Our packhouse customers tie herbs, flowers and spring vegetables by hand, and can't find staff for it. We want a tabletop machine that ties bundles with elastic cord.

1. Speed: one tie in 0.75 s or less; 35 ties a minute averaged over an eight-hour shift.
2. Bundles 30 to 120 mm across. Clear room 130 mm high over the work surface, and 220 mm for stems between the tie and the machine's upright parts.
3. It starts when a bundle is pushed home, or by pedal, leaving both hands free.
4. Cord: fabric-covered rubber, 1.5 mm thick, breaking at 110 N, on spools 125 mm across with a core of 76 mm bore, 118 mm long. Tension set by hand, 7 to 16 N. The cord alone closes the loop: no clips.
5. Cord offcuts must not end up in the produce or the works.
6. Bench space 450 × 480 mm; parts above the work surface may overhang the feed side. Height up to 770 mm, work surface up to 300 mm above the bench.
7. Two people carry it: 55 kg at most.
8. Single-phase 220 V, 50 Hz, by an IEC 60320 C13 lead. No compressed air.
9. Wet leaves, sap and grit all day; wiped down every evening.
10. A blocked machine must not break or lose its timing. Staff clear it with hand tools.
11. Hands kept from moving parts; emergency stop at the feed side; no running with covers off.
12. 300 machines a year. Works cost up to 2,600 euros each; tooling up to 15,000 euros in all.

We are a general machine builder with machining, sheet-metal, welding and assembly shops. Nearby suppliers offer castings, forgings, mouldings, extrusions, gears, springs, heat treatment, coating and circuit boards.

## Design

**What 0.75 seconds leaves room for**

In one cycle the cord must go round the bundle, be knotted, cut and laid ready again. Welding the ends is out, since a rubber core doesn't melt together. So the machine ties a knot: a hook turns once under two strands, a jaw grips them, and the coil is wiped off over the gripped ends.

Without compressed air, the choice is several motors or one shaft with cams. Several motors need position control on each, which the cost aim won't carry, and one fault can drive the needle into the hook. I take one main shaft, one turn a tie. A 1,400 rpm motor through a 15:1 worm box gives 93 turns a minute, or 0.64 s.

A 180 W motor gives 180 / 146.6 = 1.23 N m; times 15 and 82% efficiency, that is 15 N m at the shaft. The tension knob can reach 40 N, which at the needle's 225 mm radius asks for 9 N m.

**Getting the cord round without growing tall**

A straight needle needs about 180 mm of stroke to clear the opening and pass under the table, and some 80 mm of guide. Over a 270 mm table that ends at 660 mm, and a 125 mm spool on top makes 785 mm, over the limit. Beside it the spool would fit, but the slide would still stand in sap and grit. A curved needle swings over the bundle on a shaft in two greased bushes instead. Its shaft lies at 440 mm and the machine ends at 691 mm.

The needle is 7.94 mm stainless 304 plate, laser cut. The cord runs in a 3 mm groove along its back and leaves over a bronze roller. A 40 mm crank and a 50 mm rocker, joined by a 342 mm rod, swing it 106°.

Its shaft runs in a 40 mm tube reaching forward from a column, so stems lie free below. With 110 N at 255 mm the tube itself bends less than 0.03 mm. The needle is set to the hook by 0.5 mm shims along the tube and by ±2 mm of shift at the flange.

**A drive that fits under the table**

A motor standing under the worm box would put the main shaft at 25 + 152 + 70 = 247 mm. The hook's seat stands 122 mm above the shafts, so the table would pass 300 mm. A motor in line with the main shaft adds 152 mm to the 349 mm from drive wheel to shaft end: 501 mm against 480, even if its gearbox is no longer than the worm box. The motor therefore lies across the shaft, and the table stays at 270 mm.

The needle swings about one axis and the knotter tilts about another at right angles, so 1:1 mitre gears drive a second shaft. It does three jobs:

- An 11-tooth sector turns the hook. Its ratio is 4.5, so 80° of shaft makes 360° of hook. A rim locks the hook for the rest of the turn.
- A four-slot Geneva drive turns the cord holder a quarter turn. A ratchet could overrun at this speed; the Geneva's 46 mm radius disc locks the holder between moves.
- A cam with 9 mm lift tilts the knotter back, which cuts the strands and strips the knot.

As the hook's bill leaves the cord's plane, a return plate on the tilting support enters it, so the fresh span can't rise past the hook.

**Gripping a cord that stretches**

The turning hook stretches the standing strand; I estimate 50 N, still to be tested. A spring therefore pushes on the holder's keeper with about 186 N. Hook, jaw and holder are stainless 420, hardened and polished, because cord slides over them at every tie. The hook's horn is cut on five axes: the strands ride up its sloping heel, and the coil slides off its tapering bill.

A wiper clears each offcut from the holder, and a chute and closed duct lead it through the base.

**When a stem blocks the needle**

A shear pin would stop work until a spare is fitted. A ball-detent limiter between shaft and crank slips at 15 N m and re-engages in one position only. At mid-stroke that is 15 / 0.040 = 375 N in the rod, and 375 × 50 / 225 = 83 N at the needle's tip; it is more near the crank's dead points. The knotter has no limiter. A jam there stalls the motor, so the control must cut the motor off when a cycle lasts over 1.5 s, twice the 0.75 s allowed, and lock out the next one until the mains switch has been turned off and on; the model doesn't show this yet.

**Weight, wet and money**

The corner posts and four bearing blocks hold about 1.9 dm³. Steel instead of aluminium would add 1.9 × 5.15 = 10 kg to the 47 kg total and break the 55 kg limit. So they are 6061, sawn or milled.

The table and the pieces that guide the cord below it are stainless. Panels and column are powder coated; brackets are zinc plated.

At 300 a year a cast column would need a pattern, and walls thicker than 3 mm sheet. Column and brackets are laser cut and folded; the panels are laser cut and stay flat. Shafts are C45, turned and ground. Only the spool holder is moulded, in PA6: there are 600 a year, and turning one would start from a blank 96 mm across and 30 mm long, mostly cut away.

Bought parts include motor, worm box, limiter, mitre gears, bearings, rod ends, switches and sensors. The motor has no fan of its own, since that would stand between ties; a separate 12 V fan runs all the time. Mains goes only to the electric box and the motor. Everything else runs on 12 V.

**Putting it together**

The drive is built as one unit and screwed to the base plate. The tying unit is strung on its shaft, timed at rest and added next. The knotter head is lowered onto its support, where its two ledges place it, and takes two screws. Then come stripper, duct, feet, electric box and pillars, then column with tube, needle rod, upper frame, trigger, needle and spool. Posts, panels and table close it.

**Check against the brief**

What point 11 still asks for is missing from the model that follows; it can't be released until the changes under that point are in.

1. Cycle: to be tested. The turn takes 0.64 s at full speed, but the motor starts from rest and is braked at every tie. 35 ties a minute: to be tested. I estimate the winding at 95 °C at 40 a minute.
2. Room: met. Height is 146 mm under the cable tie on the tube, the lowest fixed point; depth is 250 mm to the flange screws. Tying 30 to 120 mm bundles: to be tested. Large ones must be pushed on until their middle is about 35 mm past the slot's end, or a strand may slip off the hook.
3. Start by the bundle: met, by a rod that falls back behind it. The rod's end hangs 35 mm above the table at its usual setting, so it must be lowered for the thinnest bundles. It also drops while a 120 mm bundle's middle is still 30 mm short of the slot's end; for these it must be slid some 65 mm inward. Start by pedal: open. The socket alone would start nothing, so a hooded foot switch with a plug to fit it must still be added to the parts.
4. Spool and closing by cord alone: met. Whether the knot holds from 7 to 16 N: to be tested. I expect 16 N to be hardest, and the knob can be set higher than that. Setting as little as 7 N: to be tested, since the spool brake's drag adds to the discs'.
5. Offcuts: to be tested. They drop under the machine, where the feet leave 20 mm, so the bench needs a hole or sweeping. That stays open: the buyer must be asked, or a tray added.
6. Size: met without the mains plug, which stands out at the rear; whether plug and bent lead fit the 55 mm left there has to be checked. 391 × 425 mm over the screw heads, 691 mm high, table at 270 mm.
7. Mass: met as drawn, 47 kg; point 11's guards, not yet weighed, may add 8 kg at most.
8. Supply: met, by a C14 inlet for 220 V, 50 Hz; nothing needs air.
9. Wet and grit: to be tested. The table's slot lets dirt reach the open gears, which need weekly grease. A shield for them, and a splash cover for the unsealed mains inlet, have to be designed.
10. Blocking: to be tested; only the needle side has a limiter. First the knotter's pins and gears must be worked out for the motor's 26 N m stall, and the needle for a block near the dead points. Clearing with hand tools: to be tested. Four screws free the table, but it comes off only with the needle up; a 6 mm hexagon key through the left panel turns the motor to raise it.
11. Hands: missed. The needle has no guard, because it sweeps where bundles enter. It needs fixed screens on both sides of its path, ending 130 mm above the table so that stems pass below, and under them a gate that closes by itself behind the bundle and over its stems on both sides, and lets the motor run only while it is shut. How these keep fingers out yet pass a 120 mm bundle, and what the gate adds to the cycle, has to be worked out. Emergency stop: met, on top of the column at the feed side. Covers: missed in part. Lifting the table stops the machine; removing a panel, which takes a tool, doesn't. The four panels and the column cover each need an interlock switch in series with the table's, which adds to the works cost. Where these five fit around the drive, and how their cables run, has to be worked out.
12. Works cost and tooling: not costed; both must be before release. Plate work, bought drive parts and a single mould serve them.

design.py (build123d, millimetres) builds the pieces and their assembly, and ends with product, the parts list, where each made piece names the folder of its shop programs. Its other words: bodies: what moves as one, the first standing still; joins: how the copies of a body hold; joints: a tree, each at 0 in the pose drawn; after: joints that move first; holds_by: the pair that keeps a setting, or hand, or load; stops: copies that meet at the end of a range; loops: pins that close a linkage; couples: gears, screws, belts and cables; followers: pushed along until they touch; springs: their two ends; cables: drawn only; order: each copy with the way it comes from, and how far; show: about six seconds of the product at work; comes_out: pulls right out; along: threaded on before the wire is fixed; tube: a soft hose that may be pinched shut; pushed: stays until it is moved on; in_place: wound, tied or threaded where it sits; carries: the load of its use; yearly: how many are made in a year; spec: the ratings, loads, sizes and flows of such a product; drives: what moves each axis; tools: tool points with their payload; unit: two parts of one bought reducer or screw; harnesses: wires and cables with their ends, holds and runs, cut to length; tolerances: datums, sizes and fits that matter, by piece. Part 1 of 6:

FILE: design.py
"""Tabletop bundle tying machine. The bundle comes from -x; the column stands at +y; the pose is the rest between two ties."""

from math import acos, atan2, cos, degrees, hypot, pi, radians, sin, sqrt, tan

from build123d import *


def polar(radius, angle, about=(0, 0)):
    return Vector(about) + Vector(radius * cos(radians(angle)), radius * sin(radians(angle)))


def heading(way):
    return degrees(atan2(way.Y, way.X))


def corner_angle(a, b, opposite):
    return degrees(acos((a * a + b * b - opposite * opposite) / (2 * a * b)))


# ---------------------------------------------------------------- Sizes
# A Vector of two numbers is (x, z) for an axis along y, and (y, z) for an axis along x.

# Sheet and plate as stocked
T1, T1_5, T2, T3, T5, T6, T8, T10, T13, T16, T19, T25 = 1.21, 1.52, 2.28, 3.04, 4.76, 6.35, 7.94, 9.53, 12.7, 15.88, 19.05, 25.4
TUBES = {8: (12.7, 2.11), 12: (15.88, 1.65), 15: (19.05, 1.83), 17: (22.23, 2.41), 18: (23.81, 2.77)}  # drawn tube for spacers, by the shaft: outside, wall

# Fits: bores are H7 and a running fit's play comes off the shaft; seats of pins and outer rings are so much under size
END_PLAY, PRESS, LEAD_IN = 0.1, 0.02, 0.5
QUENCH_R = 0.6  # inside corners of hardened pieces
PLAIN, THREAD, GROUND = "plain", "thread", "ground"
RELIEFS = {5: (0.65, 2), 6: (0.8, 2.5), 8: (1, 3.2), 12: (1.3, 3), 16: (1.5, 4)}  # at the end of a thread: depth as DIN 76, width
UNDERCUTS = (0.1, 1), (0.2, 2)  # DIN 509 E, to 10 across and above: depth, width

# Standard parts
PITCH = {3: 0.5, 4: 0.7, 5: 0.8, 6: 1, 8: 1.25, 12: 1.75, 16: 2}
CLEAR = {3: 3.4, 4: 4.5, 5: 5.5, 6: 6.6, 8: 9}
FLATS = {4: 7, 5: 8, 6: 10, 8: 13, 12: 18, 16: 24}
NUT_H, THIN_NUT_H, LOCK_NUT_H = {4: 3.2, 5: 4.7, 6: 5.2, 8: 6.8, 12: 10.8, 16: 14.8}, {6: 3}, {8: 9.2, 12: 14.4, 16: 19.6}
WASHER_T, SHIM_RING_T = 1.6, 1
RETAINER, RETAINER_SCREWS = (5.3, 15, 1.2), [(-29, 0), (29, 0)]  # washers over the outer ring of each locating 6303
TAP_L, ROD_TAP_L = {4: 9, 5: 12, 6: 15, 8: 14}, 17  # depth of blind threads
BEARINGS = {608: (8, 22, 7), 6001: (12, 28, 8), 6003: (17, 35, 10), 6202: (15, 35, 11), 6303: (17, 47, 14)}
KEYS = {11: (4, 2.5, 1.8), 17: (5, 3, 2.3), 18: (6, 3.5, 2.8), 20: (6, 3.5, 2.8)}  # DIN 6885: width, depth in shaft, in hub
BALL_W, BALL_D, ROD_END_L, ROD_ENGAGED = 9, 12.7, 30, 10  # ISO 12240-4 K, M6

# Cabinet
TABLE_W, TABLE_D, TABLE_Z, SKIRT, SKIRT_R = 390, 420, 270, 14, 5
UNDER_TABLE = TABLE_Z - T2
BASE_W, FOOT_H, FOOT_D = 386, 20, 40
FLOOR = FOOT_H + T5
CASE_X, CASE_Y = 192, 209  # outer faces of the panels
PANEL_Z, SIDE_TOP, END_TOP, PANEL_GAP = 25, 265, 267.5, 1.8
PANEL_SCREW_Z, PANEL_TAP_L = (51, 223), 10.3
POST_X, POST_Y = CASE_X - T1 - T25 / 2, CASE_Y - T1 - T25 / 2
CORNERS = [(-1, -1), (1, -1), (-1, 1), (1, 1)]
POSTS = [(i * POST_X, j * POST_Y) for i, j in CORNERS]
FEET = [(i * 145, j * 160) for i, j in CORNERS]
HAND_HOLE_D = 13
VENT_W, VENT_L, VENT_PITCH, VENTS = 5, 60, 12, 9
# The offcuts slide down a duct behind the front panel, which also shuts the hole in the base off from all that moves
DUCT, DUCT_W, DUCT_H, DUCT_SLOPE, DUCT_FOOT = Vector(59, -189.4), 40, 159, 60, 30
DUCT_SCREWS = [DUCT + Vector(x, 22) for x in (-13, 8)]
SCRAP_HOLE = (DUCT.X - 26, DUCT.X + 22, -205, DUCT.Y - T1_5)
FAN, FAN_W, FAN_H, FAN_HUB_D, FAN_BLADES = Vector(-73, 39), 92, 25, 34, 7  # under the motor's ribs; runs between the ties too
FAN_HOLES, FAN_VENTS = [Vector(i, j) * 82.5 / 2 for i, j in CORNERS], (8, 10, 60)  # 92 mm fan; slots: number, pitch, length
NEEDLE_SLOT_W, NEEDLE_SLOT_END, CORD_SLOT_W, CORD_SLOT_END, SKIRT_NOTCH = 14, -155, 6, -66, 5

# Needle
NEEDLE, NEEDLE_Y = Vector(-43, 440), -138
NEEDLE_R, NEEDLE_TIP_W, NEEDLE_ARC_START, NEEDLE_ROUND = 225, 10, 124, 1.5
NEEDLE_BACK = [(20, 0), (19.5, 55), (14, 97), (6, 131), (-4, 161), (-13, 180), (-28, 196), (-46, 205), (-65, 208), (-83, 207), (-100, 201)]
NEEDLE_THROAT = [(-104, 184), (-86, 192), (-74, 194), (-60, 193), (-43, 186), (-31, 174), (-23, 156), (-18, 127), (-15.5, 93), (-15, 55), (-15, 0)]
THROAT_R = (215.5, 211.5)  # inside of the arc at its middle and at its start
CORD_GROOVE_W, CORD_GROOVE_R, CORD_GROOVE_ARC, EYE_L = 3, NEEDLE_R - 5, (40, 117, 185), 15
SHOULDER_R, GROOVE_RUN_OUT, BRIDGE_RISE = 68, 36, 3  # the groove goes on round the shoulder
SHOULDER = polar(CORD_GROOVE_R - SHOULDER_R, CORD_GROOVE_ARC[1])
BRIDGE_ANGLE, TIP_BRIDGE_ANGLE = 64, 165  # the arc is drilled only near its tip, where the cord hardly bends it
BRIDGE_PINS = [polar(SHOULDER_R + BRIDGE_RISE, BRIDGE_ANGLE, SHOULDER), polar(CORD_GROOVE_R + BRIDGE_RISE, TIP_BRIDGE_ANGLE)]
NEEDLE_PIN = Vector(NEEDLE_TIP_W / 2 - NEEDLE_R, 4)
NEEDLE_ROLLER, NEEDLE_ROLLER_BORE, NEEDLE_ROLLER_W = polar(218, 177), 3.1, CORD_GROOVE_W - 2 * END_PLAY
HUB_D, CAP_T = 44.45, 18
HUB_PINS = [polar(15.5, 80), polar(15.5, 260)]
NEEDLE_FRONT, NEEDLE_REAR = NEEDLE_Y - T8 / 2, NEEDLE_Y + T8 / 2
NEEDLE_KEY, NEEDLE_KEY_ANGLE = (20, -123.5, 20), -10  # shaft diameter, middle along the shaft, length
NEEDLE_SHAFT_D, NEEDLE_BUSH = 19.95, (20, 26, 16)

# Column and tube
COLUMN_X, COLUMN_FRONT, COLUMN_REAR, COLUMN_Z, COLUMN_TOP = -12.5, 126, 184, 267.5, 511
COLUMN_W, COLUMN_LEAN, COLUMN_R, COLUMN_LIP = 249, 9, 10, 30
COLUMN_H = COLUMN_TOP - T3 - COLUMN_Z
FACE_PLATE_Z, FACE_SCREW = 388.5, Vector(54, 418)
COVER_SCREW_Z, COVER_SCREW_IN, COVER_INSET, COVER_SKIRT = (290, 490), 22, COLUMN_R + 1, 12
DECK_X, DECK_Y, DECK_Z = (-150, 125), (100, 206), COLUMN_Z - T8
PILLARS = [(-137, 113), (-137, 195), (112, 195)]
TUBE_D, TUBE_SPIGOT_D, TUBE_BORE, TUBE_FRONT, TUBE_REAR = 40, 38, 22.23, -110, COLUMN_FRONT + T3 + T10
# The needle is set to the knotter: along y by moving shims from one end of the tube to the other, along x and z by shifting the flange
NEEDLE_SHIMS, NEEDLE_SHIM_T, FLANGE_SHIFT = 4, 0.5, 2
NEEDLE_SHIM_PACK = NEEDLE_SHIMS * NEEDLE_SHIM_T
HUB_REAR = TUBE_FRONT - END_PLAY - NEEDLE_SHIM_PACK
HUB_TAPER, TAPER_START = 1 / 10, HUB_REAR + 1  # the cap's screw draws the hub up the shaft's taper, and clamps the needle between them
FLANGE_D, FLANGE_Y = 88, COLUMN_FRONT - T1 - T8
FLANGE_BOLTS = [polar(33, 45 + 90 * k) for k in range(4)]
GREASE_Y, GREASE_SEAT = -75, (11.1, 1)
TUBE_TIE_Y, TIED_CABLE_ANGLE, TIE_W, TIE_T, TIE_HEAD = -50, 28, 3.6, 1.1, (6, 4)  # a nylon tie holds the cord switch's cable to the tube; its head lies below
CABLE_HOLE, CABLE_HOLE_D = Vector(38, 440), 18
STOP_BUTTON, STOP_DEPTH = Vector(-72, (COLUMN_FRONT + COLUMN_REAR) / 2, COLUMN_TOP), 38  # on top of the column, at the feed side
CLIP_BORE, SMALL_CLIP_BORE, CLIP_T, CLIP_W, CLIP_REACH = 10, 5, 1.2, 9.5, 11
TUBE_CLIP_Y, TUBE_CLIP_SEAT, TUBE_CLIP_FLAT, COLUMN_CLIP, BLOCK_CLIP = (-10, 55), 19, 12, Vector(0, 388), Vector(48, 200)

# Drive
MOTOR = Vector(39, 158)  # in line with the hand-turning hole
WORM_CENTRES, WORM_RATIO, WORM_FLANGE, WORM_FACE, WORM_HUB, WORM_SPIGOT, WORM_TOP = 40, 15, 70, 36.5, 39, 60, 71.5  # worm box 040
WORM_FLANGE_T, MOTOR_L, ROTOR_D, ROTOR_Z, MOTOR_GLAND = 6, 152, 52, (-108, -48), (56, 80, -80)
FACE_BOLTS = [polar(37.5, 45 + 90 * k) for k in range(4)]  # IEC 63 B14 and worm box 040 alike
MAIN = Vector(75, MOTOR.Y - WORM_CENTRES)
MOTOR_X, GEARBOX_Y = MAIN.X - WORM_FLANGE, MOTOR.X
GEARBOX_PLATE_Y, FRONT_BLOCK_Y, REAR_BLOCK_Y = GEARBOX_Y + WORM_FACE, -80, 106  # front faces
BLOCK_HALF, BLOCK_SCREW_X, FRONT_BLOCK_TOP = 40, (-25, 25), 150
SHORT_TIE, TORQUE_BUSH = Vector(MAIN.X, 48), (T16, 26, T16)
END_CAM_T, END_CAM_R, END_CAM_HEEL, END_CAM_BORE = T13, 22, 16, 18
END_CAM_REST = 105  # the lobe runs 15 degrees past the sensor while the motor is braked
END_CAM_Y = (FRONT_BLOCK_Y + BEARINGS[6303][2] + GEARBOX_Y - WORM_HUB - END_CAM_T) / 2
SENSOR_Y, SENSOR_SCREW_X = END_CAM_Y + END_CAM_T / 2, (-28, 28)
SENSOR, SENSOR_L = Vector(MAIN.X, SENSOR_Y, MAIN.Y + END_CAM_R + 1.5), 45

# Needle linkage; at rest crank and rod lie folded in one line
CRANK_R, ROCKER_R, LONG_ROD_L, ROD_Y = 40, 50, 342, 168
REAR_BLOCK_OUT = REAR_BLOCK_Y + T19
LIMITER_Y, LIMITER_L, LIMITER_D, LIMITER_SPIGOT, LIMITER_FLANGE = REAR_BLOCK_OUT + SHIM_RING_T, 30, 58, 42, (15, 24)
LIMITER_BOLTS = [polar(25, 30 + 60 * k) for k in range(6)]
# The limiter's switching ring moves 1.5 toward the block when the balls lift out, and so out from under the trip sensor
TRIP_RING_D, TRIP_RING, TRIP_SHELF_Z, TRIP_BRACKET_W = 72, (11, 14), MAIN.Y + 54, 46
TRIP_SENSOR, TRIP_SCREWS = Vector(MAIN.X, LIMITER_Y + TRIP_RING[1] + 1, MAIN.Y + TRIP_RING_D / 2 + 1), [Vector(MAIN.X + x, TRIP_SHELF_Z + 16) for x in (-15, 15)]
CRANK_Y, LIMITER_END = LIMITER_Y + LIMITER_FLANGE[1], LIMITER_Y + LIMITER_L
ROCKER_Y, ROCKER_PIN_Z, ROD_SEAT_Y, BALL_PAD_T = TUBE_REAR + END_PLAY + NEEDLE_SHIM_PACK, 10, ROD_Y - BALL_W / 2, 2
SHAFT_SPAN = (MAIN - NEEDLE).length
ROCKER_REST = heading(MAIN - NEEDLE) + corner_angle(SHAFT_SPAN, ROCKER_R, LONG_ROD_L - CRANK_R)
ROCKER_PIN = polar(ROCKER_R, ROCKER_REST, NEEDLE)
CRANK_REST = heading(MAIN - ROCKER_PIN)
CRANK_PIN = polar(CRANK_R, CRANK_REST, MAIN)

# Cam shaft and its blocks
CAM = Vector(-124, MAIN.Y)
CAM_KEY = CRANK_REST + 180
MITRE_MODULE, MITRE_TEETH, MITRE_FACE, MITRE_FRONT, MITRE_BACK = 2, 25, 11, 19, 42
MAIN_BLOCK_X, LEFT_BLOCK_X = 118, -135  # inner faces
MAIN_OUT, LEFT_OUT = MAIN_BLOCK_X + T19, LEFT_BLOCK_X - T25
WALL_Y, WALL_SCREW_Y, LEFT_BLOCK_TOP = (-148, -48), (-136, -58), 149
LONG_TIE, TIE_SCREW_RECESS = Vector(-182, 58), 15
CORNER_SCREWS = [Vector(FRONT_BLOCK_Y + T19 / 2, z) for z in (55, 85)]

# One tie, by the angle of the main shaft:
#   0 to 180  the needle lays the second strand beside the first, under the hook's bill and in the holder's lowest notch
# 139 to 229  the holder makes a quarter turn and draws both strands under the keeper; the retreating needle lays the next span in the next notch
# 150 to 230  the hook turns once: the strands ride over its heel into a coil, and the jaw opens and shuts on them
# 231 to 327  the knotter tilts back and returns: its knife cuts the strands, the stripper finger wipes the coil over the gripped ends, and the jaw lets the knot go
# 239 to 319  the return plate's finger lies across the cord's plane and keeps the next span down, while the bill is out of it (250 to 308); then the span rises against the jaw's underside
HOOK_TIME, HOLDER_TIME, TILT_TIME = 190, 184, 279  # the middle of each move

# Knotter; heights from the top of the housing, y from the hook's axis
HOOK_X, HOOK_Z = CORD_SLOT_END, 240
HOOK = Vector(HOOK_X, CAM.X, HOOK_Z)
HOOK_SHAFT_D, NECK_D, NECK_H, BILL_Z, MOUTH_Y, MOUTH_R, JAW_T = 7.96, 13, 2.5, 11.5, -7, 1.6, 3
BILL = [((-NECK_D / 2, NECK_H), (NECK_D / 2, NECK_H), NECK_D), ((-6.5, 4.5), (5.9, 5.5), 12.6), ((-6.7, 7), (2.2, 11.3), 11.2), ((-7.3, 9), (-3.2, 15.7), 9.7),
        ((-9.5, 10), (-8.3, 17), 8.4), ((-15.5, 10.1), (-15.5, 16.4), 6.5), ((-22, 10.7), (-22, 15.5), 3.6)]  # oval sections: throat, back, width
JAW_PIVOT, JAW_PIN_D, JAW_BOSS_D, JAW_TIP_Y = Vector(-1.5, 7), 2.5, 5, -21.6
JAW_BARB, BARB_W, BARB_ROOM = 2, 1.2, 0.25  # the barb enters a recess in the bill's tip, so that the jaw's face shuts on the bill
BARB_SLOPE = 75  # once the presser is lifted, the knot pushes the jaw open by this slope and slides off
BARB_FOOT_Y, BARB_TOP = JAW_TIP_Y + BARB_W + JAW_BARB / tan(radians(BARB_SLOPE)), BILL_Z + JAW_BARB
CHIN_Y, CHIN_Z, CHIN_RISE = -18, 8, 0.7  # the jaw's underside flattens toward its tip, so that the standing strand doesn't slide off it
JAW_RELIEF = 0.8  # at the pivot: on a pinched strand the face lies parallel to the bill, and so pinches the other one too
JAW_SLOT_W, JAW_SLOT_Z, JAW_SLOT_R = JAW_T + 0.2, 1, 0.3  # the slot's floor stops the jaw at JAW_STOP degrees
JAW_STOP = 25
JAW_ROLLER_Y, JAW_ROLLER_Z, JAW_ROLLER_D, JAW_ROLLER_BORE, JAW_ROLLER_H = 12.6, -12, 8, 3.2, 4
JAW_HEEL, ROLLER_SEAT_D, ROLLER_SEAT_L = JAW_ROLLER_Z + JAW_ROLLER_H + END_PLAY, 3, 5
JAW_CAM_R, JAW_CAM_LIFT, JAW_CAM_H, JAW_CAM_TOP = 8.5, 5.5, 14, -3.3
JAW_LOBES = [(290, 3), (260, JAW_CAM_LIFT)]  # angle of the hook, radius of the nose
HOUSING_X, HOUSING_REAR, HOUSING_H, HOUSING_LUG_X = (-20, 12), 12, 48, -T13 / 2 - END_PLAY
HOUSING_SCREWS, HOUSING_TAP_L = [(2, -39), (2, -28)], 11.2
# Two ledges set the housing on the support's top and rear edges; without its screws the head lifts straight up
LEDGE, SUPPORT_REAR, SUPPORT_TOP, SUPPORT_CORNER_R = 3, 12.5, -17, 4
NIPPLE, NIPPLE_TAP_L, NIPPLE_SPARE, GREASE_WAY_Y, GREASE_WAY_D = Vector(-15, -21.5), 8, 6, 2.5, 3
HOOK_BUSH, PRESSER_BUSH = (8, 11), (5, 7, 6)
PINION_MODULE, PINION_TEETH, PINION_SHIFT, PINION_Z, PINION_W, PINION_PIN_Z = 2, 12, 0.3, -69, 8, -54
SHOE_Z, SHOE_R, SHOE_FLAT, SHOE_PIN_Z, PINNED_HUB_D = -83, 14, 9.55, -79.5, 18
SHOE_L, SHOE_HUB_D, SHOE_HUB_L = 12.5, 17, 7
PRESSER_FACE, PRESSER_T, PRESSER_HOLE_D = JAW_ROLLER_Y + JAW_ROLLER_D / 2, 6, 8
PRESSER_PIVOT, PRESSER_STUD_Z, PRESSER_STOP = Vector(PRESSER_FACE + PRESSER_T / 2, -42), -22, PRESSER_FACE - 0.5
WING_Z, WING_R, WING_ARC = (0.5 - JAW_CAM_H, -0.5), 22, 45  # the presser's closing cam
PRESSER_TAIL, PRESSER_TAIL_R = Vector(2, -22), 3  # from the pivot
SPRING_CUP_T, SPRING_CUP_RIM = 1.5, 2
PRESSER_SPRING = (12, 1.8, 22)  # outside, wire, fitted length
WHEEL_X, WHEEL_R, WHEEL_T, WHEEL_HUB_L = HOOK_X + 19, 69.5, 10, 25
SECTOR_RATIO, SECTOR_TEETH, SECTOR_FACE, SECTOR_HALF, SECTOR_BACKLASH = 4.5, 11, (54, 59.5), 40, 0.35
SECTOR_PITCH = 360 / PINION_TEETH / SECTOR_RATIO
SECTOR_ROOT, SECTOR_TIP, SECTOR_FIRST_TIP = 15, 10.6, 11.1  # from the hook's axis
SECTOR_T, SECTOR_FOOT_R, SECTOR_SPAN = 3, 0.76, SECTOR_TEETH * SECTOR_PITCH / 2
SECTOR_SCREWS, SECTOR_PINS = [polar(64, a) for a in (-32, 0, 32)], [polar(64, a) for a in (-16, 16)]
RIM_R, RIM_T, RIM_RAMP, RIM_ENDS = (36, 51.5), 9.2, (6, 1), (SECTOR_HALF + 0.5, 357 - SECTOR_HALF)
RIM_SCREWS = [polar(41, a) for a in (60, 140, 220, 300)]
RIM_HOLES = [p.rotate(Axis.Z, -RIM_ENDS[1]) for p in RIM_SCREWS]  # from the rim's leading end
WHEEL_REST = 90 - HOOK_TIME

# Tilting group
SUPPORT_X = HOOK_X + HOUSING_X[0] - T25
TILT_ROD_X = SUPPORT_X - WASHER_T - BALL_W / 2
LEVER_X = TILT_ROD_X - BALL_W / 2 - WASHER_T - T10
SHIM_T, END_WASHER_T = 2, 4.5
TILT_CAM_X, TILT_CAM_R, TILT_NOSE_R, TILT_LIFT = SUPPORT_X - SHIM_T - T10, 28, 10, 9
TILT_CAM_HOLES = [(0, -18), (0, 18)]
TILT_ROLLER_D, TILT_ROLLER_W, TILT_ROLLER_BORE, TILT_BUSH_BORE = 16, 10, 12, 9
TILT_ROLLER = CAM + Vector(TILT_CAM_R + TILT_ROLLER_D / 2, 0)
TILT, LEVER_PIN, SHORT_ROD_L = Vector(TILT_ROLLER.X, 52), Vector(TILT_ROLLER.X, 186), 82
SUPPORT_PIN = LEVER_PIN - Vector(SHORT_ROD_L, 0)
TILT_EYE_D, TILT_EYE_BORE, STOP_WASHER_T = T19, 10, 5
SPRING_POSTS, SPRING_GROOVE, SPRING_GROOVE_D = (Vector(-171, 95), Vector(-166, 170)), (SUPPORT_X - LEFT_BLOCK_X) / 2, 4
RETURN_WIRE, RETURN_SPAN = 1.5, SPRING_POSTS[1] - SPRING_POSTS[0]  # the spring leans away from the tilt cam's nose
RETURN_SPRING = (10, RETURN_WIRE, RETURN_SPAN.length + SPRING_GROOVE_D + RETURN_WIRE)
RELEASE_TILT, RELEASE_SCREW_L, RELEASE_POST = 13.2, 40, Vector(HOOK_X, -62)  # from that tilt on the screw lifts the presser off the jaw
RELEASE_TIP = CAM + (Vector(0, HOOK_Z - CAM.Y) + PRESSER_PIVOT + PRESSER_TAIL).rotate(Axis.Z, -RELEASE_TILT) + Vector(PRESSER_TAIL_R, 0)
RELEASE_Z, RELEASE_POST_H = round(RELEASE_TIP.Y - 1), 152

# The cord return plate is the tucker. It rides on the support, left of the hook, and its finger points against the bill: as the bill leaves the cord's plane, the finger
# enters it over the new standing strand and holds that down; it lets the strand up only when the jaw is back over it. At rest its tip stands just clear of the plane
RETURN_X, RETURN_TIP, RETURN_TIP_R = SUPPORT_X + T25, Vector(NEEDLE_Y, 245.5), 1.2
RETURN_L, RETURN_SLOPE, RETURN_LEAD_L, RETURN_LEAD = 42, 16, 10, 35  # the strand slides along the sloping underside; the lead-in on top turns the needle's strand aside
RETURN_W, RETURN_KNEE_Z, RETURN_EDGE, RETURN_SCREWS = 12, 204, 8, [Vector(-155, 186), Vector(-155, 166)]

# Cord holder and its drive; (y, z) from the holder's axis
CORD_OFFSET = 7  # the needle's plane behind the axis
HOLDER = Vector(NEEDLE_Y - CORD_OFFSET, 245)
HOLDER_X, HOLDER_R, HOLDER_CORE_R, HOLDER_L, HOLDER_PIN = HOOK_X + 28, 15.5, 10.3, 22, 17
HOLDER_FLANGE, HOLDER_GROOVE = 2, 3
NOTCHES, NOTCH_REST, NOTCH_HALF, NOTCH_R = 4, -59, 17, 11.3  # a quarter turn on, the trailing wall holds the strands in the middle of the open jaw
KEEPER_PITCH = T1_5 + T3
HOLDER_W = 2 * HOLDER_FLANGE + KEEPER_PITCH + HOLDER_GROOVE
HOLDER_GROOVES = [HOLDER_FLANGE + HOLDER_GROOVE / 2 + k * KEEPER_PITCH for k in range(2)]
KEEPER_X, KEEPER_T = HOLDER_X + HOLDER_GROOVES[0] - T1_5 / 2, KEEPER_PITCH + T1_5
KEEPER_R, KEEPER_NOSE, KEEPER_NOSE_R, KEEPER_TOP = HOLDER_CORE_R + 0.22, polar(18.5, -20), 8.1, 17
KEEPER_PIVOT, KEEPER_BACK, KEEPER_SPRING_Z, KEEPER_PINS = Vector(24, -38), 21, 7, [(17, 13), (20, -9)]
KEEPER_SPRING, SPRING_SEAT_T, SPRING_SEAT_RIM = (9, 1.8, 29), 1.5, 1  # 186 N: the standing strand's end must hold while the hook stretches it
SEAT_SPIGOT_D, KEEPER_SPIGOT_W, SPACER_HOLE_D = 5, 4.2, 2.3  # the pins are tight in the two plates only
FORK_HALF_W, FORK_HALF_H, FORK_GAP, FORK_ROOT_X, FORK_BORE, FORK_LUG = 38.1, 19.05, 39.5, 26, 24, (18, T25)
KEEPER_SEAT_X = KEEPER_X + KEEPER_T + WASHER_T + END_PLAY
FORK_SCREWS, FORK_PINS, FORK_PIN_DEPTH = [(-30, 5), (30, 5)], [(-30, -12), (30, -12)], 13
STOP_PLATE_SCREW_X, STOP_SPACER = (-17, -3), (5.3, 10, 15)
CHUTE_SEAT_X, CHUTE_SCREWS, WIPER_R = KEEPER_X + KEEPER_T, [(-24.5, -13), (-33.5, -13)], KEEPER_R + 0.3
CHUTE, CHUTE_SLOPE, CHUTE_L, CHUTE_W, CHUTE_LIP = Vector(-5, -24), 40, 56, 22, 12
GEAR_MODULE, STAR_GEAR_TEETH, HOLDER_GEAR_TEETH, GEAR_W, HOLDER_GEAR_PIN = 1.5, 28, 28, 8, 10
GEAR_SHIFT = 0.6  # added on the star gear and taken off the holder gear, whose tips run close under the table
GEAR_X = MAIN_OUT + 1
STAR = HOLDER - Vector(0, GEAR_MODULE * (STAR_GEAR_TEETH + HOLDER_GEAR_TEETH) / 2)
STAR_X, STAR_PINS, STAR_FLATS, STAR_COLLAR_T = GEAR_X + GEAR_W + 1, [(-12, 0), (12, 0)], 10, 1
GENEVA_CENTRES, GENEVA_LINE = (STAR - CAM).length, heading(STAR - CAM)
GENEVA_CRANK, GENEVA_PIN_D, GENEVA_LOCK_R, GENEVA_L, GENEVA_ARM_T = GENEVA_CENTRES / sqrt(2), 10, 46, 27, 8
STAR_R, GENEVA_SLOT_W = hypot(GENEVA_CRANK, GENEVA_PIN_D / 2), GENEVA_PIN_D + 0.4
GENEVA_REST = GENEVA_LINE - HOLDER_TIME

# Knife and stripper; the knife's sizes count as the knotter's, the stripper's y from the needle's plane
ARM_PAD_X, ARM_PAD_Z, ARM_TAP_L, ARM_SCREWS = 19, -26, 9, [(-2.5, -20), (9.5, -20)]
KNIFE_X, KNIFE_T, KNIFE_Z, KNIFE_W, KNIFE_SEAT = ARM_PAD_X + T5, 0.76, 17, 10, (14, 37)
KNIFE_TIP, KNIFE_SLANT, KNIFE_EDGE_L, KNIFE_BEVEL, KNIFE_RELIEF_D = Vector(-26, 4), 38, 13, 20, 4
KNIFE_HEEL, KNIFE_SCREWS = polar(KNIFE_EDGE_L, KNIFE_SLANT, KNIFE_TIP), [(20, KNIFE_Z), (31, KNIFE_Z)]
STRIPPER_X, STRIPPER_SCREWS = (-110, 80), [(x, y) for x in (12, 70) for y in (-30, 30)]
FINGER_X, FINGER_Y, FINGER_SLOT_W, FINGER_ROUND, FINGER_SCREWS = (-104, -52), (-22, 19), CORD_SLOT_W, 1, [(-88, -15), (-60, -15)]
FINGER_T, LIP_Z, LIP_X, LIP_T, LIP_RAMP = 3.3, 17.7, (-2, 6), 3, 20  # the lip stands over the hook's axis, 0.4 off the bill's back; its sizes count as the knotter's
FINGER_H = HOLDER.Y + FORK_HALF_H - HOOK_Z - LIP_Z

# Keys: shaft diameter, middle along the shaft, length
MITRE_KEY = (MITRE_FRONT + MITRE_BACK) / 2
MAIN_KEYS = [(17, CAM.X + MITRE_KEY, 18), (18, GEARBOX_Y, 50), (17, LIMITER_Y + LIMITER_L / 2, 22)]
CAM_KEYS = [(17, TILT_CAM_X + T10 / 2, 8), (17, WHEEL_X + WHEEL_HUB_L / 2, 18), (17, MAIN.X + MITRE_KEY, 18), (17, MAIN_OUT + GENEVA_L / 2, 18)]

# Upper frame and trigger
BAR_Y, BAR_Z, BAR_LEFT, LEG_X, LEG_TOP = -89.5, NEEDLE.Y + 22, -266, 65, 522
LEG_W, LEG_R, BAR_WAIST_X = 20, 9, 15  # right of the rail the bar narrows to the leg's width, flush at the front
BAR_REAR = BAR_Y + T25 / 2
FRAME_FOOT_W, FRAME_FOOT_Y, FRAME_BOLT_Y = 20, (BAR_Y - T25 / 2, -62), (BAR_Y, -69)
RAIL_X, RAIL_H, RAIL_SLOT_X, SLOT_W = (-276, -2), 35, (-256, -18), 8.4
SLIDER, SLIDER_W, SLIDER_TOP = Vector(-208, BAR_Z + T5 + RAIL_H / 2), 46, 24
UPRIGHT_REAR = BAR_REAR + T3
UPRIGHT_W, UPRIGHT_TOP, UPRIGHT_SLOT = 20, 132, (-6, 114)  # from the clamp screw
TRIGGER, TRIGGER_BODY_X, TRIGGER_H, TRIGGER_T = Vector(-255, 435), (10, 87), 36, 30
TRIGGER_SCREWS = [(20, 3), (20, -11), (82, 1)]
ELBOW_R, ELBOW_L, ELBOW_RISE = 9, 15, 35  # the gland turns the cable up behind the rail
ELBOW = TRIGGER + Vector(TRIGGER_BODY_X[1] + ELBOW_L, 0)
TRIGGER_REACH = NEEDLE.X - sqrt((TUBE_D / 2 + ELBOW_R) ** 2 - (NEEDLE.Y - ELBOW.Y) ** 2) - ELBOW.X
TRIGGER_ROD_X, TRIGGER_ROD_D, TRIGGER_ROD_Z = -5.5, 4.5, (-130, 16)

# Cord guide plate
GUIDE_REAR = BAR_Y - T25 / 2 - T3
GUIDE_FRONT = GUIDE_REAR - T3
GUIDE_BOLT, GUIDE_BOLT_Y, GUIDE_TAB_H, GUIDE_TAB_R = Vector(LEG_X, 506), BAR_Y - T25 / 2 + LEG_W / 2, 40, 15
GUIDE_NUT_X, GUIDE_NUT_L, GUIDE_NUT_R, GUIDE_NUT_NECK = LEG_X - T3 - WASHER_T - NUT_H[8], 32, 2.5, (10.5, 6)  # a long round nut, jammed by its neck against the hexagon nut
TAB_RELIEF = [(LEG_X + T3 + 1, GUIDE_TAB_H / 2 + 3), (LEG_X + T3 + 1, GUIDE_TAB_H / 2), (LEG_X + T3, GUIDE_TAB_H / 2)]  # beside the fold
GUIDE_OUTLINE = [(57, 461, 9), (98, 461, 9), (125, 660, 4), (76, 681, 4), (20, 681, 3), (-4, 665, 3), (-4, 648, 3), (55, 623), (55, 614), (63.5, 614),
                 (63.5, 529), *[(x, GUIDE_BOLT.Y + side * z) for side in (1, -1) for x, z in TAB_RELIEF[::side]], (57, 483)]
TENSIONER, INLET_GUIDE, OUTLET_GUIDE = Vector(71, 667), Vector(110, 649), Vector(7, 665)
INLET_L, INLET_EYE, INLET_EYE_D, INLET_THREAD_L, OUTLET_GROOVE_R = 17, 9.5, 7, 7, 2.5
DISC_D, DISC_BORE, DISC_T, TENSION_SPRING = 47, 8.7, 3, (12.5, 1.8, 44)
SLEEVE_D, SLEEVE_BORE, SLEEVE_HEAD, SLEEVE_THREAD_L, KNOB_TRAVEL = 8.5, 6.2, 5.2, 12, (-7, 10)  # from the bolt's tip to the sleeve's end
CORD_Y = GUIDE_REAR + SLEEVE_HEAD + DISC_T
KNOB_Y = CORD_Y + DISC_T + TENSION_SPRING[2]
SLEEVE_L = KNOB_Y - KNOB_TRAVEL[1] - GUIDE_REAR
CORD_SWITCH, CORD_SWITCH_T, CORD_SWITCH_HOLES = Vector(57, -94.5, 585), 21, (-12.7, 12.7)
CORD_SWITCH_OUTLET = Vector(-CORD_SWITCH_T / 2, -12.5, -46)
BRACKET_SCREWS, BRACKET_H, BRACKET_END = [Vector(75, CORD_SWITCH.Z + z) for z in (-14, 14)], 44, 85
CORD_D, FEELER_WIRE, FEELER_RING_R = 1.5, 2.5, 4
FEELER, FEELER_KNEE, FEELER_CORD = Vector(41, -78, 564), Vector(8.5, 85), Vector(41, CORD_Y, 671.6)
# The wire is bent forward behind the plate, so that the cord runs straight through its eye
FEELER_EYE = Vector(CORD_Y - FEELER.Y + FEELER_RING_R - (FEELER_WIRE + CORD_D) / 2, FEELER_CORD.Z - FEELER.Z)

# Spool
SPOOL, SPOOL_D, SPOOL_L, CORE = Vector(48.5, 601), 125, 96, (76, 92, 118)
LAY_PITCH, LAY_DEPTH, SPOOL_SHOULDER = 4, 0.3, 8
SPINDLE_TIP_D, SPINDLE_TIP_L = 5, 10
SPOOL_POST_X, SPOOL_POST_W, SPOOL_POST_Z, SPOOL_POST_TOP, SPOOL_POST_BOLTS = -62, 38.1, NEEDLE.Y + 17.5, 677, (-10.5, 10.5)
CONE_X, CONE_D, CONE_RIM, CONE_L, CONE_BORE, CONE_WALL, CONE_DRAFT = -38, 96, 7, 30, 12.3, 2.8, 1.5
CONE_END, CONE_GRIP, CUP_D, GATE_FLAT = CONE_X + 2 * CONE_RIM + CORE[2], CORE[0] + 0.2, 73.6, 0.4
GRIP_RIBS, CUP_LEAD_IN, RIB_T, RIB_FOOT_R, WEB_T = 8, 13, (2.1, 1.5), 1.2, (1.4, 2.1)
BRAKE_X, BRAKE, DANCER = -42, Vector(40, 668), Vector(-4, 660)
BRAKE_HEEL = [(31, 652, 30), (52, 654, 8), (60, 644), (70, 640), (70, 674, 5), (48, 674, 5)]
BRAKE_OUTLINE = [(-5, 638, 3), (10, 637, 3), *BRAKE_HEEL, (47, 686, 5), (34, 691, 3), (-9, 673, 5), (-14, 662, 5)]
BRAKE_PINS, BRAKE_PIN, BRAKE_PIN_NECK = (Vector(62, 625), Vector(62, 668)), (4, 16), (2.8, 14)  # diameter and length; the neck's diameter and place
BRAKE_WIRE = 1
BRAKE_SPRING = (8, BRAKE_WIRE, BRAKE_PINS[1].Y - BRAKE_PINS[0].Y + BRAKE_PIN_NECK[0] + BRAKE_WIRE)
DANCER_L, DANCER_BEND, DANCER_BEND_R, DANCER_TAIL, DANCER_SEAT, DANCER_PROUD = 121, 60, 16, 50, 7.8, 4
DANCER_ROLL = 65  # the tail points down, and so far forward that a full spool passes it
CORD_COLLAR_X, CORD_COLLAR_D, CORD_COLLAR_W = 60, 22.23, 5  # keeps the cord on the straight of the bar

# Shafts and pins: where each begins, then its steps (diameter, end, kind)
PRESSER_CLIP, BRAKE_COLLAR, CLIP_GROOVE = T13 + 2 * END_PLAY, BRAKE_X - END_PLAY - SPOOL_POST_X - T5, 0.75
BRAKE_CLIP, ROD_THREAD_L, NEEDLE_ROD_L = BRAKE_COLLAR + T13 + 2 * END_PLAY, ROD_ENGAGED + 8, LONG_ROD_L - 2 * (ROD_END_L - ROD_ENGAGED)
SHAFTS = {
    "Main shaft": (CAM.X + MITRE_FRONT + 0.5, (17, FRONT_BLOCK_Y + 16.5, GROUND), (18, REAR_BLOCK_OUT - 12.5, GROUND), (17, LIMITER_END - 0.5, GROUND)),
    "Cam shaft": (LEFT_OUT - 22, (16, LEFT_OUT + 1, THREAD), (17, MAIN_OUT + GENEVA_L - 3, GROUND), (16, MAIN_OUT + GENEVA_L + 22, THREAD)),
    "Needle shaft": (TAPER_START, (NEEDLE_SHAFT_D, ROD_SEAT_Y - BALL_PAD_T, GROUND)),
    "Needle rod": (0, (6, ROD_THREAD_L, THREAD), (9, NEEDLE_ROD_L - ROD_THREAD_L), (6, NEEDLE_ROD_L, THREAD)),
    "Tilt shaft": (0.5, (15, T25, GROUND), (T19, LEVER_X - LEFT_OUT), (15.03, LEVER_X + T10 - LEFT_OUT, GROUND)),
    "Tilt rod": (0, (6, ROD_THREAD_L, THREAD), (T6, SHORT_ROD_L - ROD_END_L + ROD_ENGAGED + 4), (6, 86, THREAD)),
    "Tilt eye": (-18, (8.03, 0, GROUND), (TILT_EYE_D, 13)),
    "Tilt roller pin": (-9, (8.03, 0, GROUND), (TILT_BUSH_BORE - 0.05, TILT_ROLLER_W + 4 * END_PLAY, GROUND), (T13, TILT_ROLLER_W + 1.9)),
    "Star shaft": (-5, (T13, 0), (8, STAR_X + T8 - 2 - MAIN_BLOCK_X, GROUND), (8, STAR_X + T8 + 11 - MAIN_BLOCK_X, THREAD)),
    "Holder shaft": (HOLDER_X, (12, FORK_ROOT_X + 8, GROUND), (T16, MAIN_BLOCK_X - 8), (12, GEAR_X + GEAR_W, GROUND)),
    "Knotter hook": (SHOE_Z, (HOOK_SHAFT_D, END_PLAY, GROUND), (NECK_D, NECK_H)),
    "Jaw roller pin": (-0.7, (4.5, 0), (JAW_ROLLER_BORE - 0.05, JAW_ROLLER_H + 2 * END_PLAY, GROUND), (ROLLER_SEAT_D + PRESS / 2, JAW_ROLLER_H + ROLLER_SEAT_L - END_PLAY, GROUND)),
    "Presser shaft": (-15, (5.03, 0, GROUND), (4.96, PRESSER_CLIP), (4, PRESSER_CLIP + CLIP_GROOVE), (4.96, PRESSER_CLIP + 2.5)),
    "Presser stud": (-8, (5, 0, THREAD), (T6, 18), (5, 41, THREAD)),
    "Spring post": (-10, (5, 0, THREAD), (T8, SPRING_GROOVE - 1), (SPRING_GROOVE_D, SPRING_GROOVE + 1), (T8, SPRING_GROOVE + 3)),
    "Keeper screw": (-10, (5, 0, THREAD), (5.95, KEEPER_SEAT_X - KEEPER_X + END_PLAY), (7, KEEPER_SEAT_X - KEEPER_X + 3)),
    "Spool spindle": (-21, (8, 0, THREAD), (12, CONE_END + 14 - SPOOL_POST_X - T5, GROUND)),
    "Brake pivot": (-12, (6, 0, THREAD), (T13, BRAKE_COLLAR), (7.9, BRAKE_CLIP), (6, BRAKE_CLIP + CLIP_GROOVE), (7.9, BRAKE_CLIP + 2.5)),
}

# Electric box and interlock; (x, z) from the middle of the box's lower edge
BOX_X, BOX_Y, BOX_W, BOX_H, BOX_D, BOX_FLANGE = -48, 120, 120, 184, 80, 16
LID_Y = BOX_Y + BOX_D + T1
BOX_SCREWS = [(-40, 55), (40, 55)]
LID_SCREWS = [(i * (BOX_W / 2 + 9), z) for i in (-1, 1) for z in (20, BOX_H - 20)]
MAIN_BOARD, BRAKE_BOARD = (100, 124, 66), (100, 45, 152.5)  # width, height, middle
BOARD_T, BOARD_HOLE_D, STANDOFF_L = 1.6, 3.2, 8
BOARD_FACE = BOX_Y + STANDOFF_L + BOARD_T
POWER_GLANDS, SIGNAL_GLANDS = [(-42, 40)], [(42, 40), (-14, 64), (14, 64), (14, 40), (-42, 64), (42, 64), (-14, 40)]
INLET, MODE_SWITCH, INCH_BUTTON, PEDAL_SOCKET = (-25, 50), (25, 80), (25, 53), (25, 26)
EARTH_STUDS = {"supply": (62, 92), "lid": (62, 112), "motor": (36, 125)}  # (y, z) on the left wall
LID_STUD, LOCK_WASHER_T, LUG_T = (-25, 118), 0.8, 0.8
INLET_DEPTH, INLET_TAB_PITCH, INLET_TAB_Z, SWITCH_DEPTH, BUTTON_DEPTH, SOCKET_DEPTH = 22, 8, 16, 17.1, 24, 16
POWER_CABLE_D, SIGNAL_CABLE_D, TIE_MOUNT_H, COLUMN_TIE, FLANK_TIE_Z = 5.7, 5, 5.5, Vector(-28, 310), 352
TRIP_TIE, FAN_CABLE_X, FAN_TIE_Z = Vector(46, 235), -55, (95, 185)
TIED_CABLE = polar((TUBE_D + SIGNAL_CABLE_D) / 2, TIED_CABLE_ANGLE)
MAIN_HEADERS = {"J1": (33, -7), "J2": (-7, 29), "J3": (-5, 13), "J4": (33, 27), "J5": (34, 10), "J6": (-23, 13), "J7": (-38, 13),
                "J8": (-36.5, 29), "J9": (-35, -44), "J10": (-22.5, 30), "J11": (-31, 55), "J12": (-41, 44)}  # from the middle of the board, seen from the lid
BRAKE_HEADERS = {"J1": (28, 13), "J2": (-15, 13)}
CONTROL_WINDOW = (100, 82, 53)

UP, DOWN, LEFT, RIGHT, FRONT, REAR = (0, 0, 1), (0, 0, -1), (-1, 0, 0), (1, 0, 0), (0, -1, 0), (0, 1, 0)
CUT, STANDING, MIDDLE = Mode.SUBTRACT, (Align.CENTER, Align.CENTER, Align.MIN), [(0, 0)]


# ---------------------------------------------------------------- Places
def at_x(x, p):
    return Vector(x, Vector(p).X, Vector(p).Y)


def at_y(y, p):
    return Vector(Vector(p).X, y, Vector(p).Y)


def at_z(z, p):
    return Vector(Vector(p).X, Vector(p).Y, z)


def seat(point, way):
    """The piece's Z points that way."""
    return Plane(Vector(point), z_dir=way).location


def on_x(x, p, turn=0):
    """The piece's X, Y and Z lie along y, z and x."""
    return Plane(at_x(x, p), REAR, RIGHT).location * Rot(0, 0, turn)


def on_y(y, p, turn=0):
    """The piece's X, Y and Z lie along x, z and -y."""
    return Plane(at_y(y, p), RIGHT, FRONT).location * Rot(0, 0, turn)


def along_y(y, p, turn=0):
    """The piece's Z lies along y, its X at that angle from x toward z."""
    return on_y(y, p, turn) * Rot(180, 0, 0)


def seen_from(origin, corners):
    return [(c[0] - origin.X, c[1] - origin.Y, *c[2:]) for c in corners]


def column_half(z):
    return COLUMN_W / 2 - (z - COLUMN_Z) * tan(radians(COLUMN_LEAN))


def board_holes(board):
    return [(i * (board[0] / 2 - 5), board[2] + j * (board[1] / 2 - 5)) for i, j in CORNERS]


COLUMN, BOX = Vector(COLUMN_X, COLUMN_Z), Vector(BOX_X, FLOOR)
COVER_SCREWS = [Vector(COLUMN_X + i * (column_half(z) - COVER_SCREW_IN), z) for i in (-1, 1) for z in COVER_SCREW_Z]
DRIVE_FIXINGS = [(MAIN.X + x, y) for y in (FRONT_BLOCK_Y + T19 / 2, REAR_BLOCK_Y + T19 / 2) for x in BLOCK_SCREW_X]
WALL_FIXINGS = [(x, y) for x in (LEFT_BLOCK_X - T25 / 2, MAIN_BLOCK_X + T19 / 2) for y in WALL_SCREW_Y]
DECK_FIXINGS = DRIVE_FIXINGS[-2:] + PILLARS
BASE_FIXINGS = [*DRIVE_FIXINGS, *WALL_FIXINGS, *PILLARS, *POSTS, RELEASE_POST]
BASE_THREADS = {5: [(BOX_X + x, BOX_Y + y) for x, y in BOX_SCREWS] + DUCT_SCREWS, 4: [FAN + p for p in FAN_HOLES]}
TUBE_FLATS = [(BAR_Z - T5 - NEEDLE.Y, FRAME_FOOT_Y[0] - 0.5, FRAME_FOOT_Y[1] + 0.5, FRAME_BOLT_Y),  # height over the axis, front, rear, bolts
              (SPOOL_POST_Z - NEEDLE.Y, *[SPOOL.X + side * (SPOOL_POST_W / 2 + 0.5) for side in (-1, 1)], [SPOOL.X + y for y in SPOOL_POST_BOLTS])]
STANDOFFS = board_holes(MAIN_BOARD) + board_holes(BRAKE_BOARD)
KEY_RIVETS, RIVET_HOLE_D = [(137, 71), (155, 71)], 4.1
INTERLOCK, INTERLOCK_T, INTERLOCK_HOLES = Vector(146, 215), 30, [(-10, 0), (10, 0)]
INTERLOCK_GLAND = (-33, -36, INTERLOCK_T / 2)
INTERLOCK_Y, INTERLOCK_FIXINGS = REAR_BLOCK_Y - T3, [Vector(100, 205), Vector(100, 230)]


# ---------------------------------------------------------------- Sketches
def outline(corners):
    """A polygon; a third number rounds that corner."""
    corners = [tuple(c) for c in corners]
    with BuildSketch() as sketch:
        Polygon(*[c[:2] for c in corners], align=None)
        for c in corners:
            if len(c) > 2 and c[2]:
                fillet(sketch.vertices().sort_by_distance((*c[:2], 0))[0], c[2])
    return sketch.sketch


def oblong(x0, x1, y0, y1, r=0):
    return outline([(x0, y0, r), (x1, y0, r), (x1, y1, r), (x0, y1, r)])


def hexagon(flats):
    return outline([polar(flats / sqrt(3), 60 * k) for k in range(6)])


def wrapped(*circles):
    """The outline that a belt takes round circles (centre, radius), given anticlockwise."""
    circles = [(Vector(c), r) for c, r in circles]
    pairs = list(zip(circles, circles[1:] + circles[:1]))
    normals = [heading(b - a) - degrees(acos((ra - rb) / (b - a).length)) for (a, ra), (b, rb) in pairs]
    with BuildSketch() as sketch:
        with BuildLine():
            for k, ((a, ra), (b, rb)) in enumerate(pairs):
                before, after = normals[k - 1], normals[k]
                ThreePointArc(polar(ra, before, a), polar(ra, before + (after - before) % 360 / 2, a), polar(ra, after, a))
                Line(polar(ra, after, a), polar(rb, after, b))
        make_face()
    return sketch.sketch


def slot(a, b, width):
    return wrapped((a, width / 2), (b, width / 2))


def ring_sector(r0, r1, a0, a1):
    with BuildSketch() as sketch:
        with BuildLine():
            for r in (r0, r1):
                CenterArc((0, 0), r, a0, a1 - a0)
            for a in (a0, a1):
                Line(polar(r0, a), polar(r1, a))
        make_face()
    return sketch.sketch

def folded(path, t):
    """Section of a sheet that lies left of a path with square corners; the inside radius is one thickness."""
    path = [Vector(p) for p in path]
    lefts = [Vector(UP).cross(b - a).normalized() for a, b in zip(path, path[1:])]
    near, far = [path[0]], [path[0] + lefts[0] * t]
    for p, a, b in zip(path[1:], lefts, lefts[1:]):
        q, outside = p + (a + b) * t, a.cross(b).Z > 0
        near.append((p.X, p.Y, 2 * t if outside else t))
        far.append((q.X, q.Y, t if outside else 2 * t))
    return outline([*near, path[-1], path[-1] + lefts[-1] * t, *far[::-1]])


def involute(angle):
    return tan(angle) - angle


def half_tooth(module, teeth, shift, backlash, r):
    """Half the angle that a 20 degree involute tooth takes at radius r."""
    pressure, pitch_r = radians(20), module * teeth / 2
    thickness = module * (pi / 2 + 2 * shift * tan(pressure)) - backlash
    return degrees(thickness / (2 * pitch_r) + involute(pressure) - involute(acos(min(1, pitch_r * cos(pressure) / r))))


def gear_outline(module, teeth, shift=0, backlash=0.1, first=0):
    root, tip = module * (teeth / 2 + shift - 1.25), module * (teeth / 2 + shift + 1)
    start = max(root, module * teeth / 2 * cos(radians(20)))
    radii = [start + (tip - start) * f for f in (0, 0.1, 0.3, 0.6, 1)]
    halves = [half_tooth(module, teeth, shift, backlash, r) for r in radii]
    edges = []
    for k in range(teeth):
        a, step = first + 360 * k / teeth, 360 / teeth
        for side in (-1, 1):
            edges.append(Edge.make_spline([polar(r, a + side * h) for r, h in zip(radii, halves)]))
            if start > root:
                edges.append(Edge.make_line(polar(root, a + side * halves[0]), polar(start, a + side * halves[0])))
        edges.append(Edge.make_three_point_arc(polar(tip, a - halves[-1]), polar(tip, a), polar(tip, a + halves[-1])))
        edges.append(Edge.make_three_point_arc(polar(root, a + halves[0]), polar(root, a + step / 2), polar(root, a + step - halves[0])))
    return Face(Wire.combine(edges)[0])


def column_outline(inset, z0, z1, r=0):
    """The column's taper between two heights, so much inside its flanks, from the middle of its foot."""
    low, high = (column_half(z) - inset / cos(radians(COLUMN_LEAN)) for z in (z0, z1))
    return outline([(-low, z0 - COLUMN_Z, r), (low, z0 - COLUMN_Z, r), (high, z1 - COLUMN_Z, r), (-high, z1 - COLUMN_Z, r)])


# ---------------------------------------------------------------- Features, for use inside BuildPart
def slab(sketch, z0, z1, mode=Mode.ADD, plane=Plane.XY):
    return extrude(plane.offset(z0) * sketch, z1 - z0, dir=plane.z_dir, mode=mode)


def turned(profile, mode=Mode.ADD):
    """Revolves (radius, z) corners about Z."""
    revolve(Plane.XZ * outline(profile), Axis.Z, mode=mode)


def stepped(z0, *steps, lead=0.5):
    """A shaft from z0 through steps (diameter, end), with a lead-in at both ends."""
    profile, z = [], z0
    for d, end in steps:
        profile += [(d / 2, z), (d / 2, end)]
        z = end
    first, last = profile[0][0], profile[-1][0]
    turned([(0, z0), (first - lead, z0), (first, z0 + lead), *profile[1:-1], (last, z - lead), (last - lead, z), (0, z)])


def lands(name):
    """The steps of a shaft as (diameter, start, end, kind)."""
    z0, *steps = SHAFTS[name]
    return [(d, start, end, *(kind or [PLAIN])) for start, (d, end, *kind) in zip([z0, *[step[1] for step in steps]], steps)]


def land_end(d, kind, z, inward, neighbour):
    """Corners at one end of a step: a lead-in where it is free, a relief where a thread or a ground seat meets a shoulder."""
    if kind == THREAD and neighbour >= d or kind == GROUND and neighbour > d + 0.5:
        depth, width = RELIEFS[d] if kind == THREAD else UNDERCUTS[d > 10]
        return [(d / 2 - depth, z), (d / 2 - depth, z + inward * width), (d / 2, z + inward * width)]
    if neighbour >= d - 1 or neighbour and kind == PLAIN:
        return [(d / 2, z)]
    lead = RELIEFS[d][0] if kind == THREAD else 0.3 if neighbour or d < 6 else LEAD_IN
    return [(d / 2 - lead, z), (d / 2, z + inward * lead)]


def shaft(name):
    steps, profile = lands(name), []
    sizes = [0, *[step[0] for step in steps], 0]
    for (d, start, end, kind), before, after in zip(steps, sizes, sizes[2:]):
        profile += land_end(d, kind, start, 1, before) + land_end(d, kind, end, -1, after)[::-1]
    turned([(0, profile[0][1]), *profile, (0, profile[-1][1])])


def peg(d, length, points, way, mode=Mode.ADD):
    with Locations(*[seat(p, way) for p in points]):
        Cylinder(d / 2, length, align=STANDING, mode=mode)


def drill(d, depth, points, way):
    peg(d, depth, points, way, CUT)


def disc(d, z0, z1, places=MIDDLE):
    peg(d, z1 - z0, [at_z(z0, p) for p in places], UP)


def bore(d, z0, z1, places=MIDDLE):
    drill(d, z1 - z0, [at_z(z0, p) for p in places], UP)


def tap(d, depth, points, way, spare=3):
    """A blind thread, drilled so many pitches deeper."""
    drill(round(d - PITCH[d], 1), depth + spare * PITCH[d], points, way)
    drill(d, depth, points, way)


def drill_point(d, point, way):
    with Locations(seat(point, way)):
        Cone(d / 2, 0, 0.3 * d, align=STANDING, mode=CUT)


def lead_in(d, point, way):
    with Locations(seat(point, way)):
        Cone(d / 2 + LEAD_IN, d / 2 - LEAD_IN, 2 * LEAD_IN, align=STANDING, mode=CUT)


def fitted_bore(d, z0, z1, place=(0, 0)):
    bore(d, z0, z1, [place])
    lead_in(d, at_z(z0, place), UP)
    lead_in(d, at_z(z1, place), DOWN)


def shoulder_d(number):
    """The bore behind an outer ring."""
    return BEARINGS[number][1] - (6 if number == 6303 else 4)


def seat_d(number):
    """The smallest ring takes half the interference."""
    return BEARINGS[number][1] - (PRESS / 2 if number == 608 else PRESS)


def bearing_seat(number, point, way):
    _, outside, width = BEARINGS[number]
    drill(seat_d(number), width, [point], way)
    lead_in(outside, point, way)


def countersink(d, points, way):
    """Seat for an ISO 10642 head whose top lies at the points."""
    with Locations(*[seat(p, way) for p in points]):
        Cone(1.12 * d, 0.4 * d, 0.72 * d, align=STANDING, mode=CUT)


def hub_keyway(d, z0, z1, angle=0, corner=0):
    width, _, depth = KEYS[d]
    slab(Rot(0, 0, angle) * oblong(0, d / 2 + depth, -width / 2, width / 2, corner), z0, z1, CUT)


def keyed_bore(d, z0, z1, angle=0, corner=0):
    fitted_bore(d, z0, z1)
    hub_keyway(d, z0, z1, angle, corner)


def keyseat(d, z, length, angle=0):
    width, depth, _ = KEYS[d]
    reach = (length - width) / 2
    slab(slot((0, z - reach), (0, z + reach), width), d / 2 - depth, d, CUT, Plane.YZ.rotated((0, 0, angle)))


def in_keyseat(d, z):
    return on_x(d / 2 - KEYS[d][1], (0, z), 90)


def vents(centre, t, count=VENTS, pitch=VENT_PITCH, length=VENT_L):
    for k in range(count):
        x = (k - (count - 1) / 2) * pitch
        slab(Pos(centre) * slot((x, -length / 2), (x, length / 2), VENT_W), 0, t, CUT)


def sleeve(inside, outside, length):
    with BuildPart() as piece:
        disc(outside, 0, length)
        bore(inside, 0, length)
    return piece.part
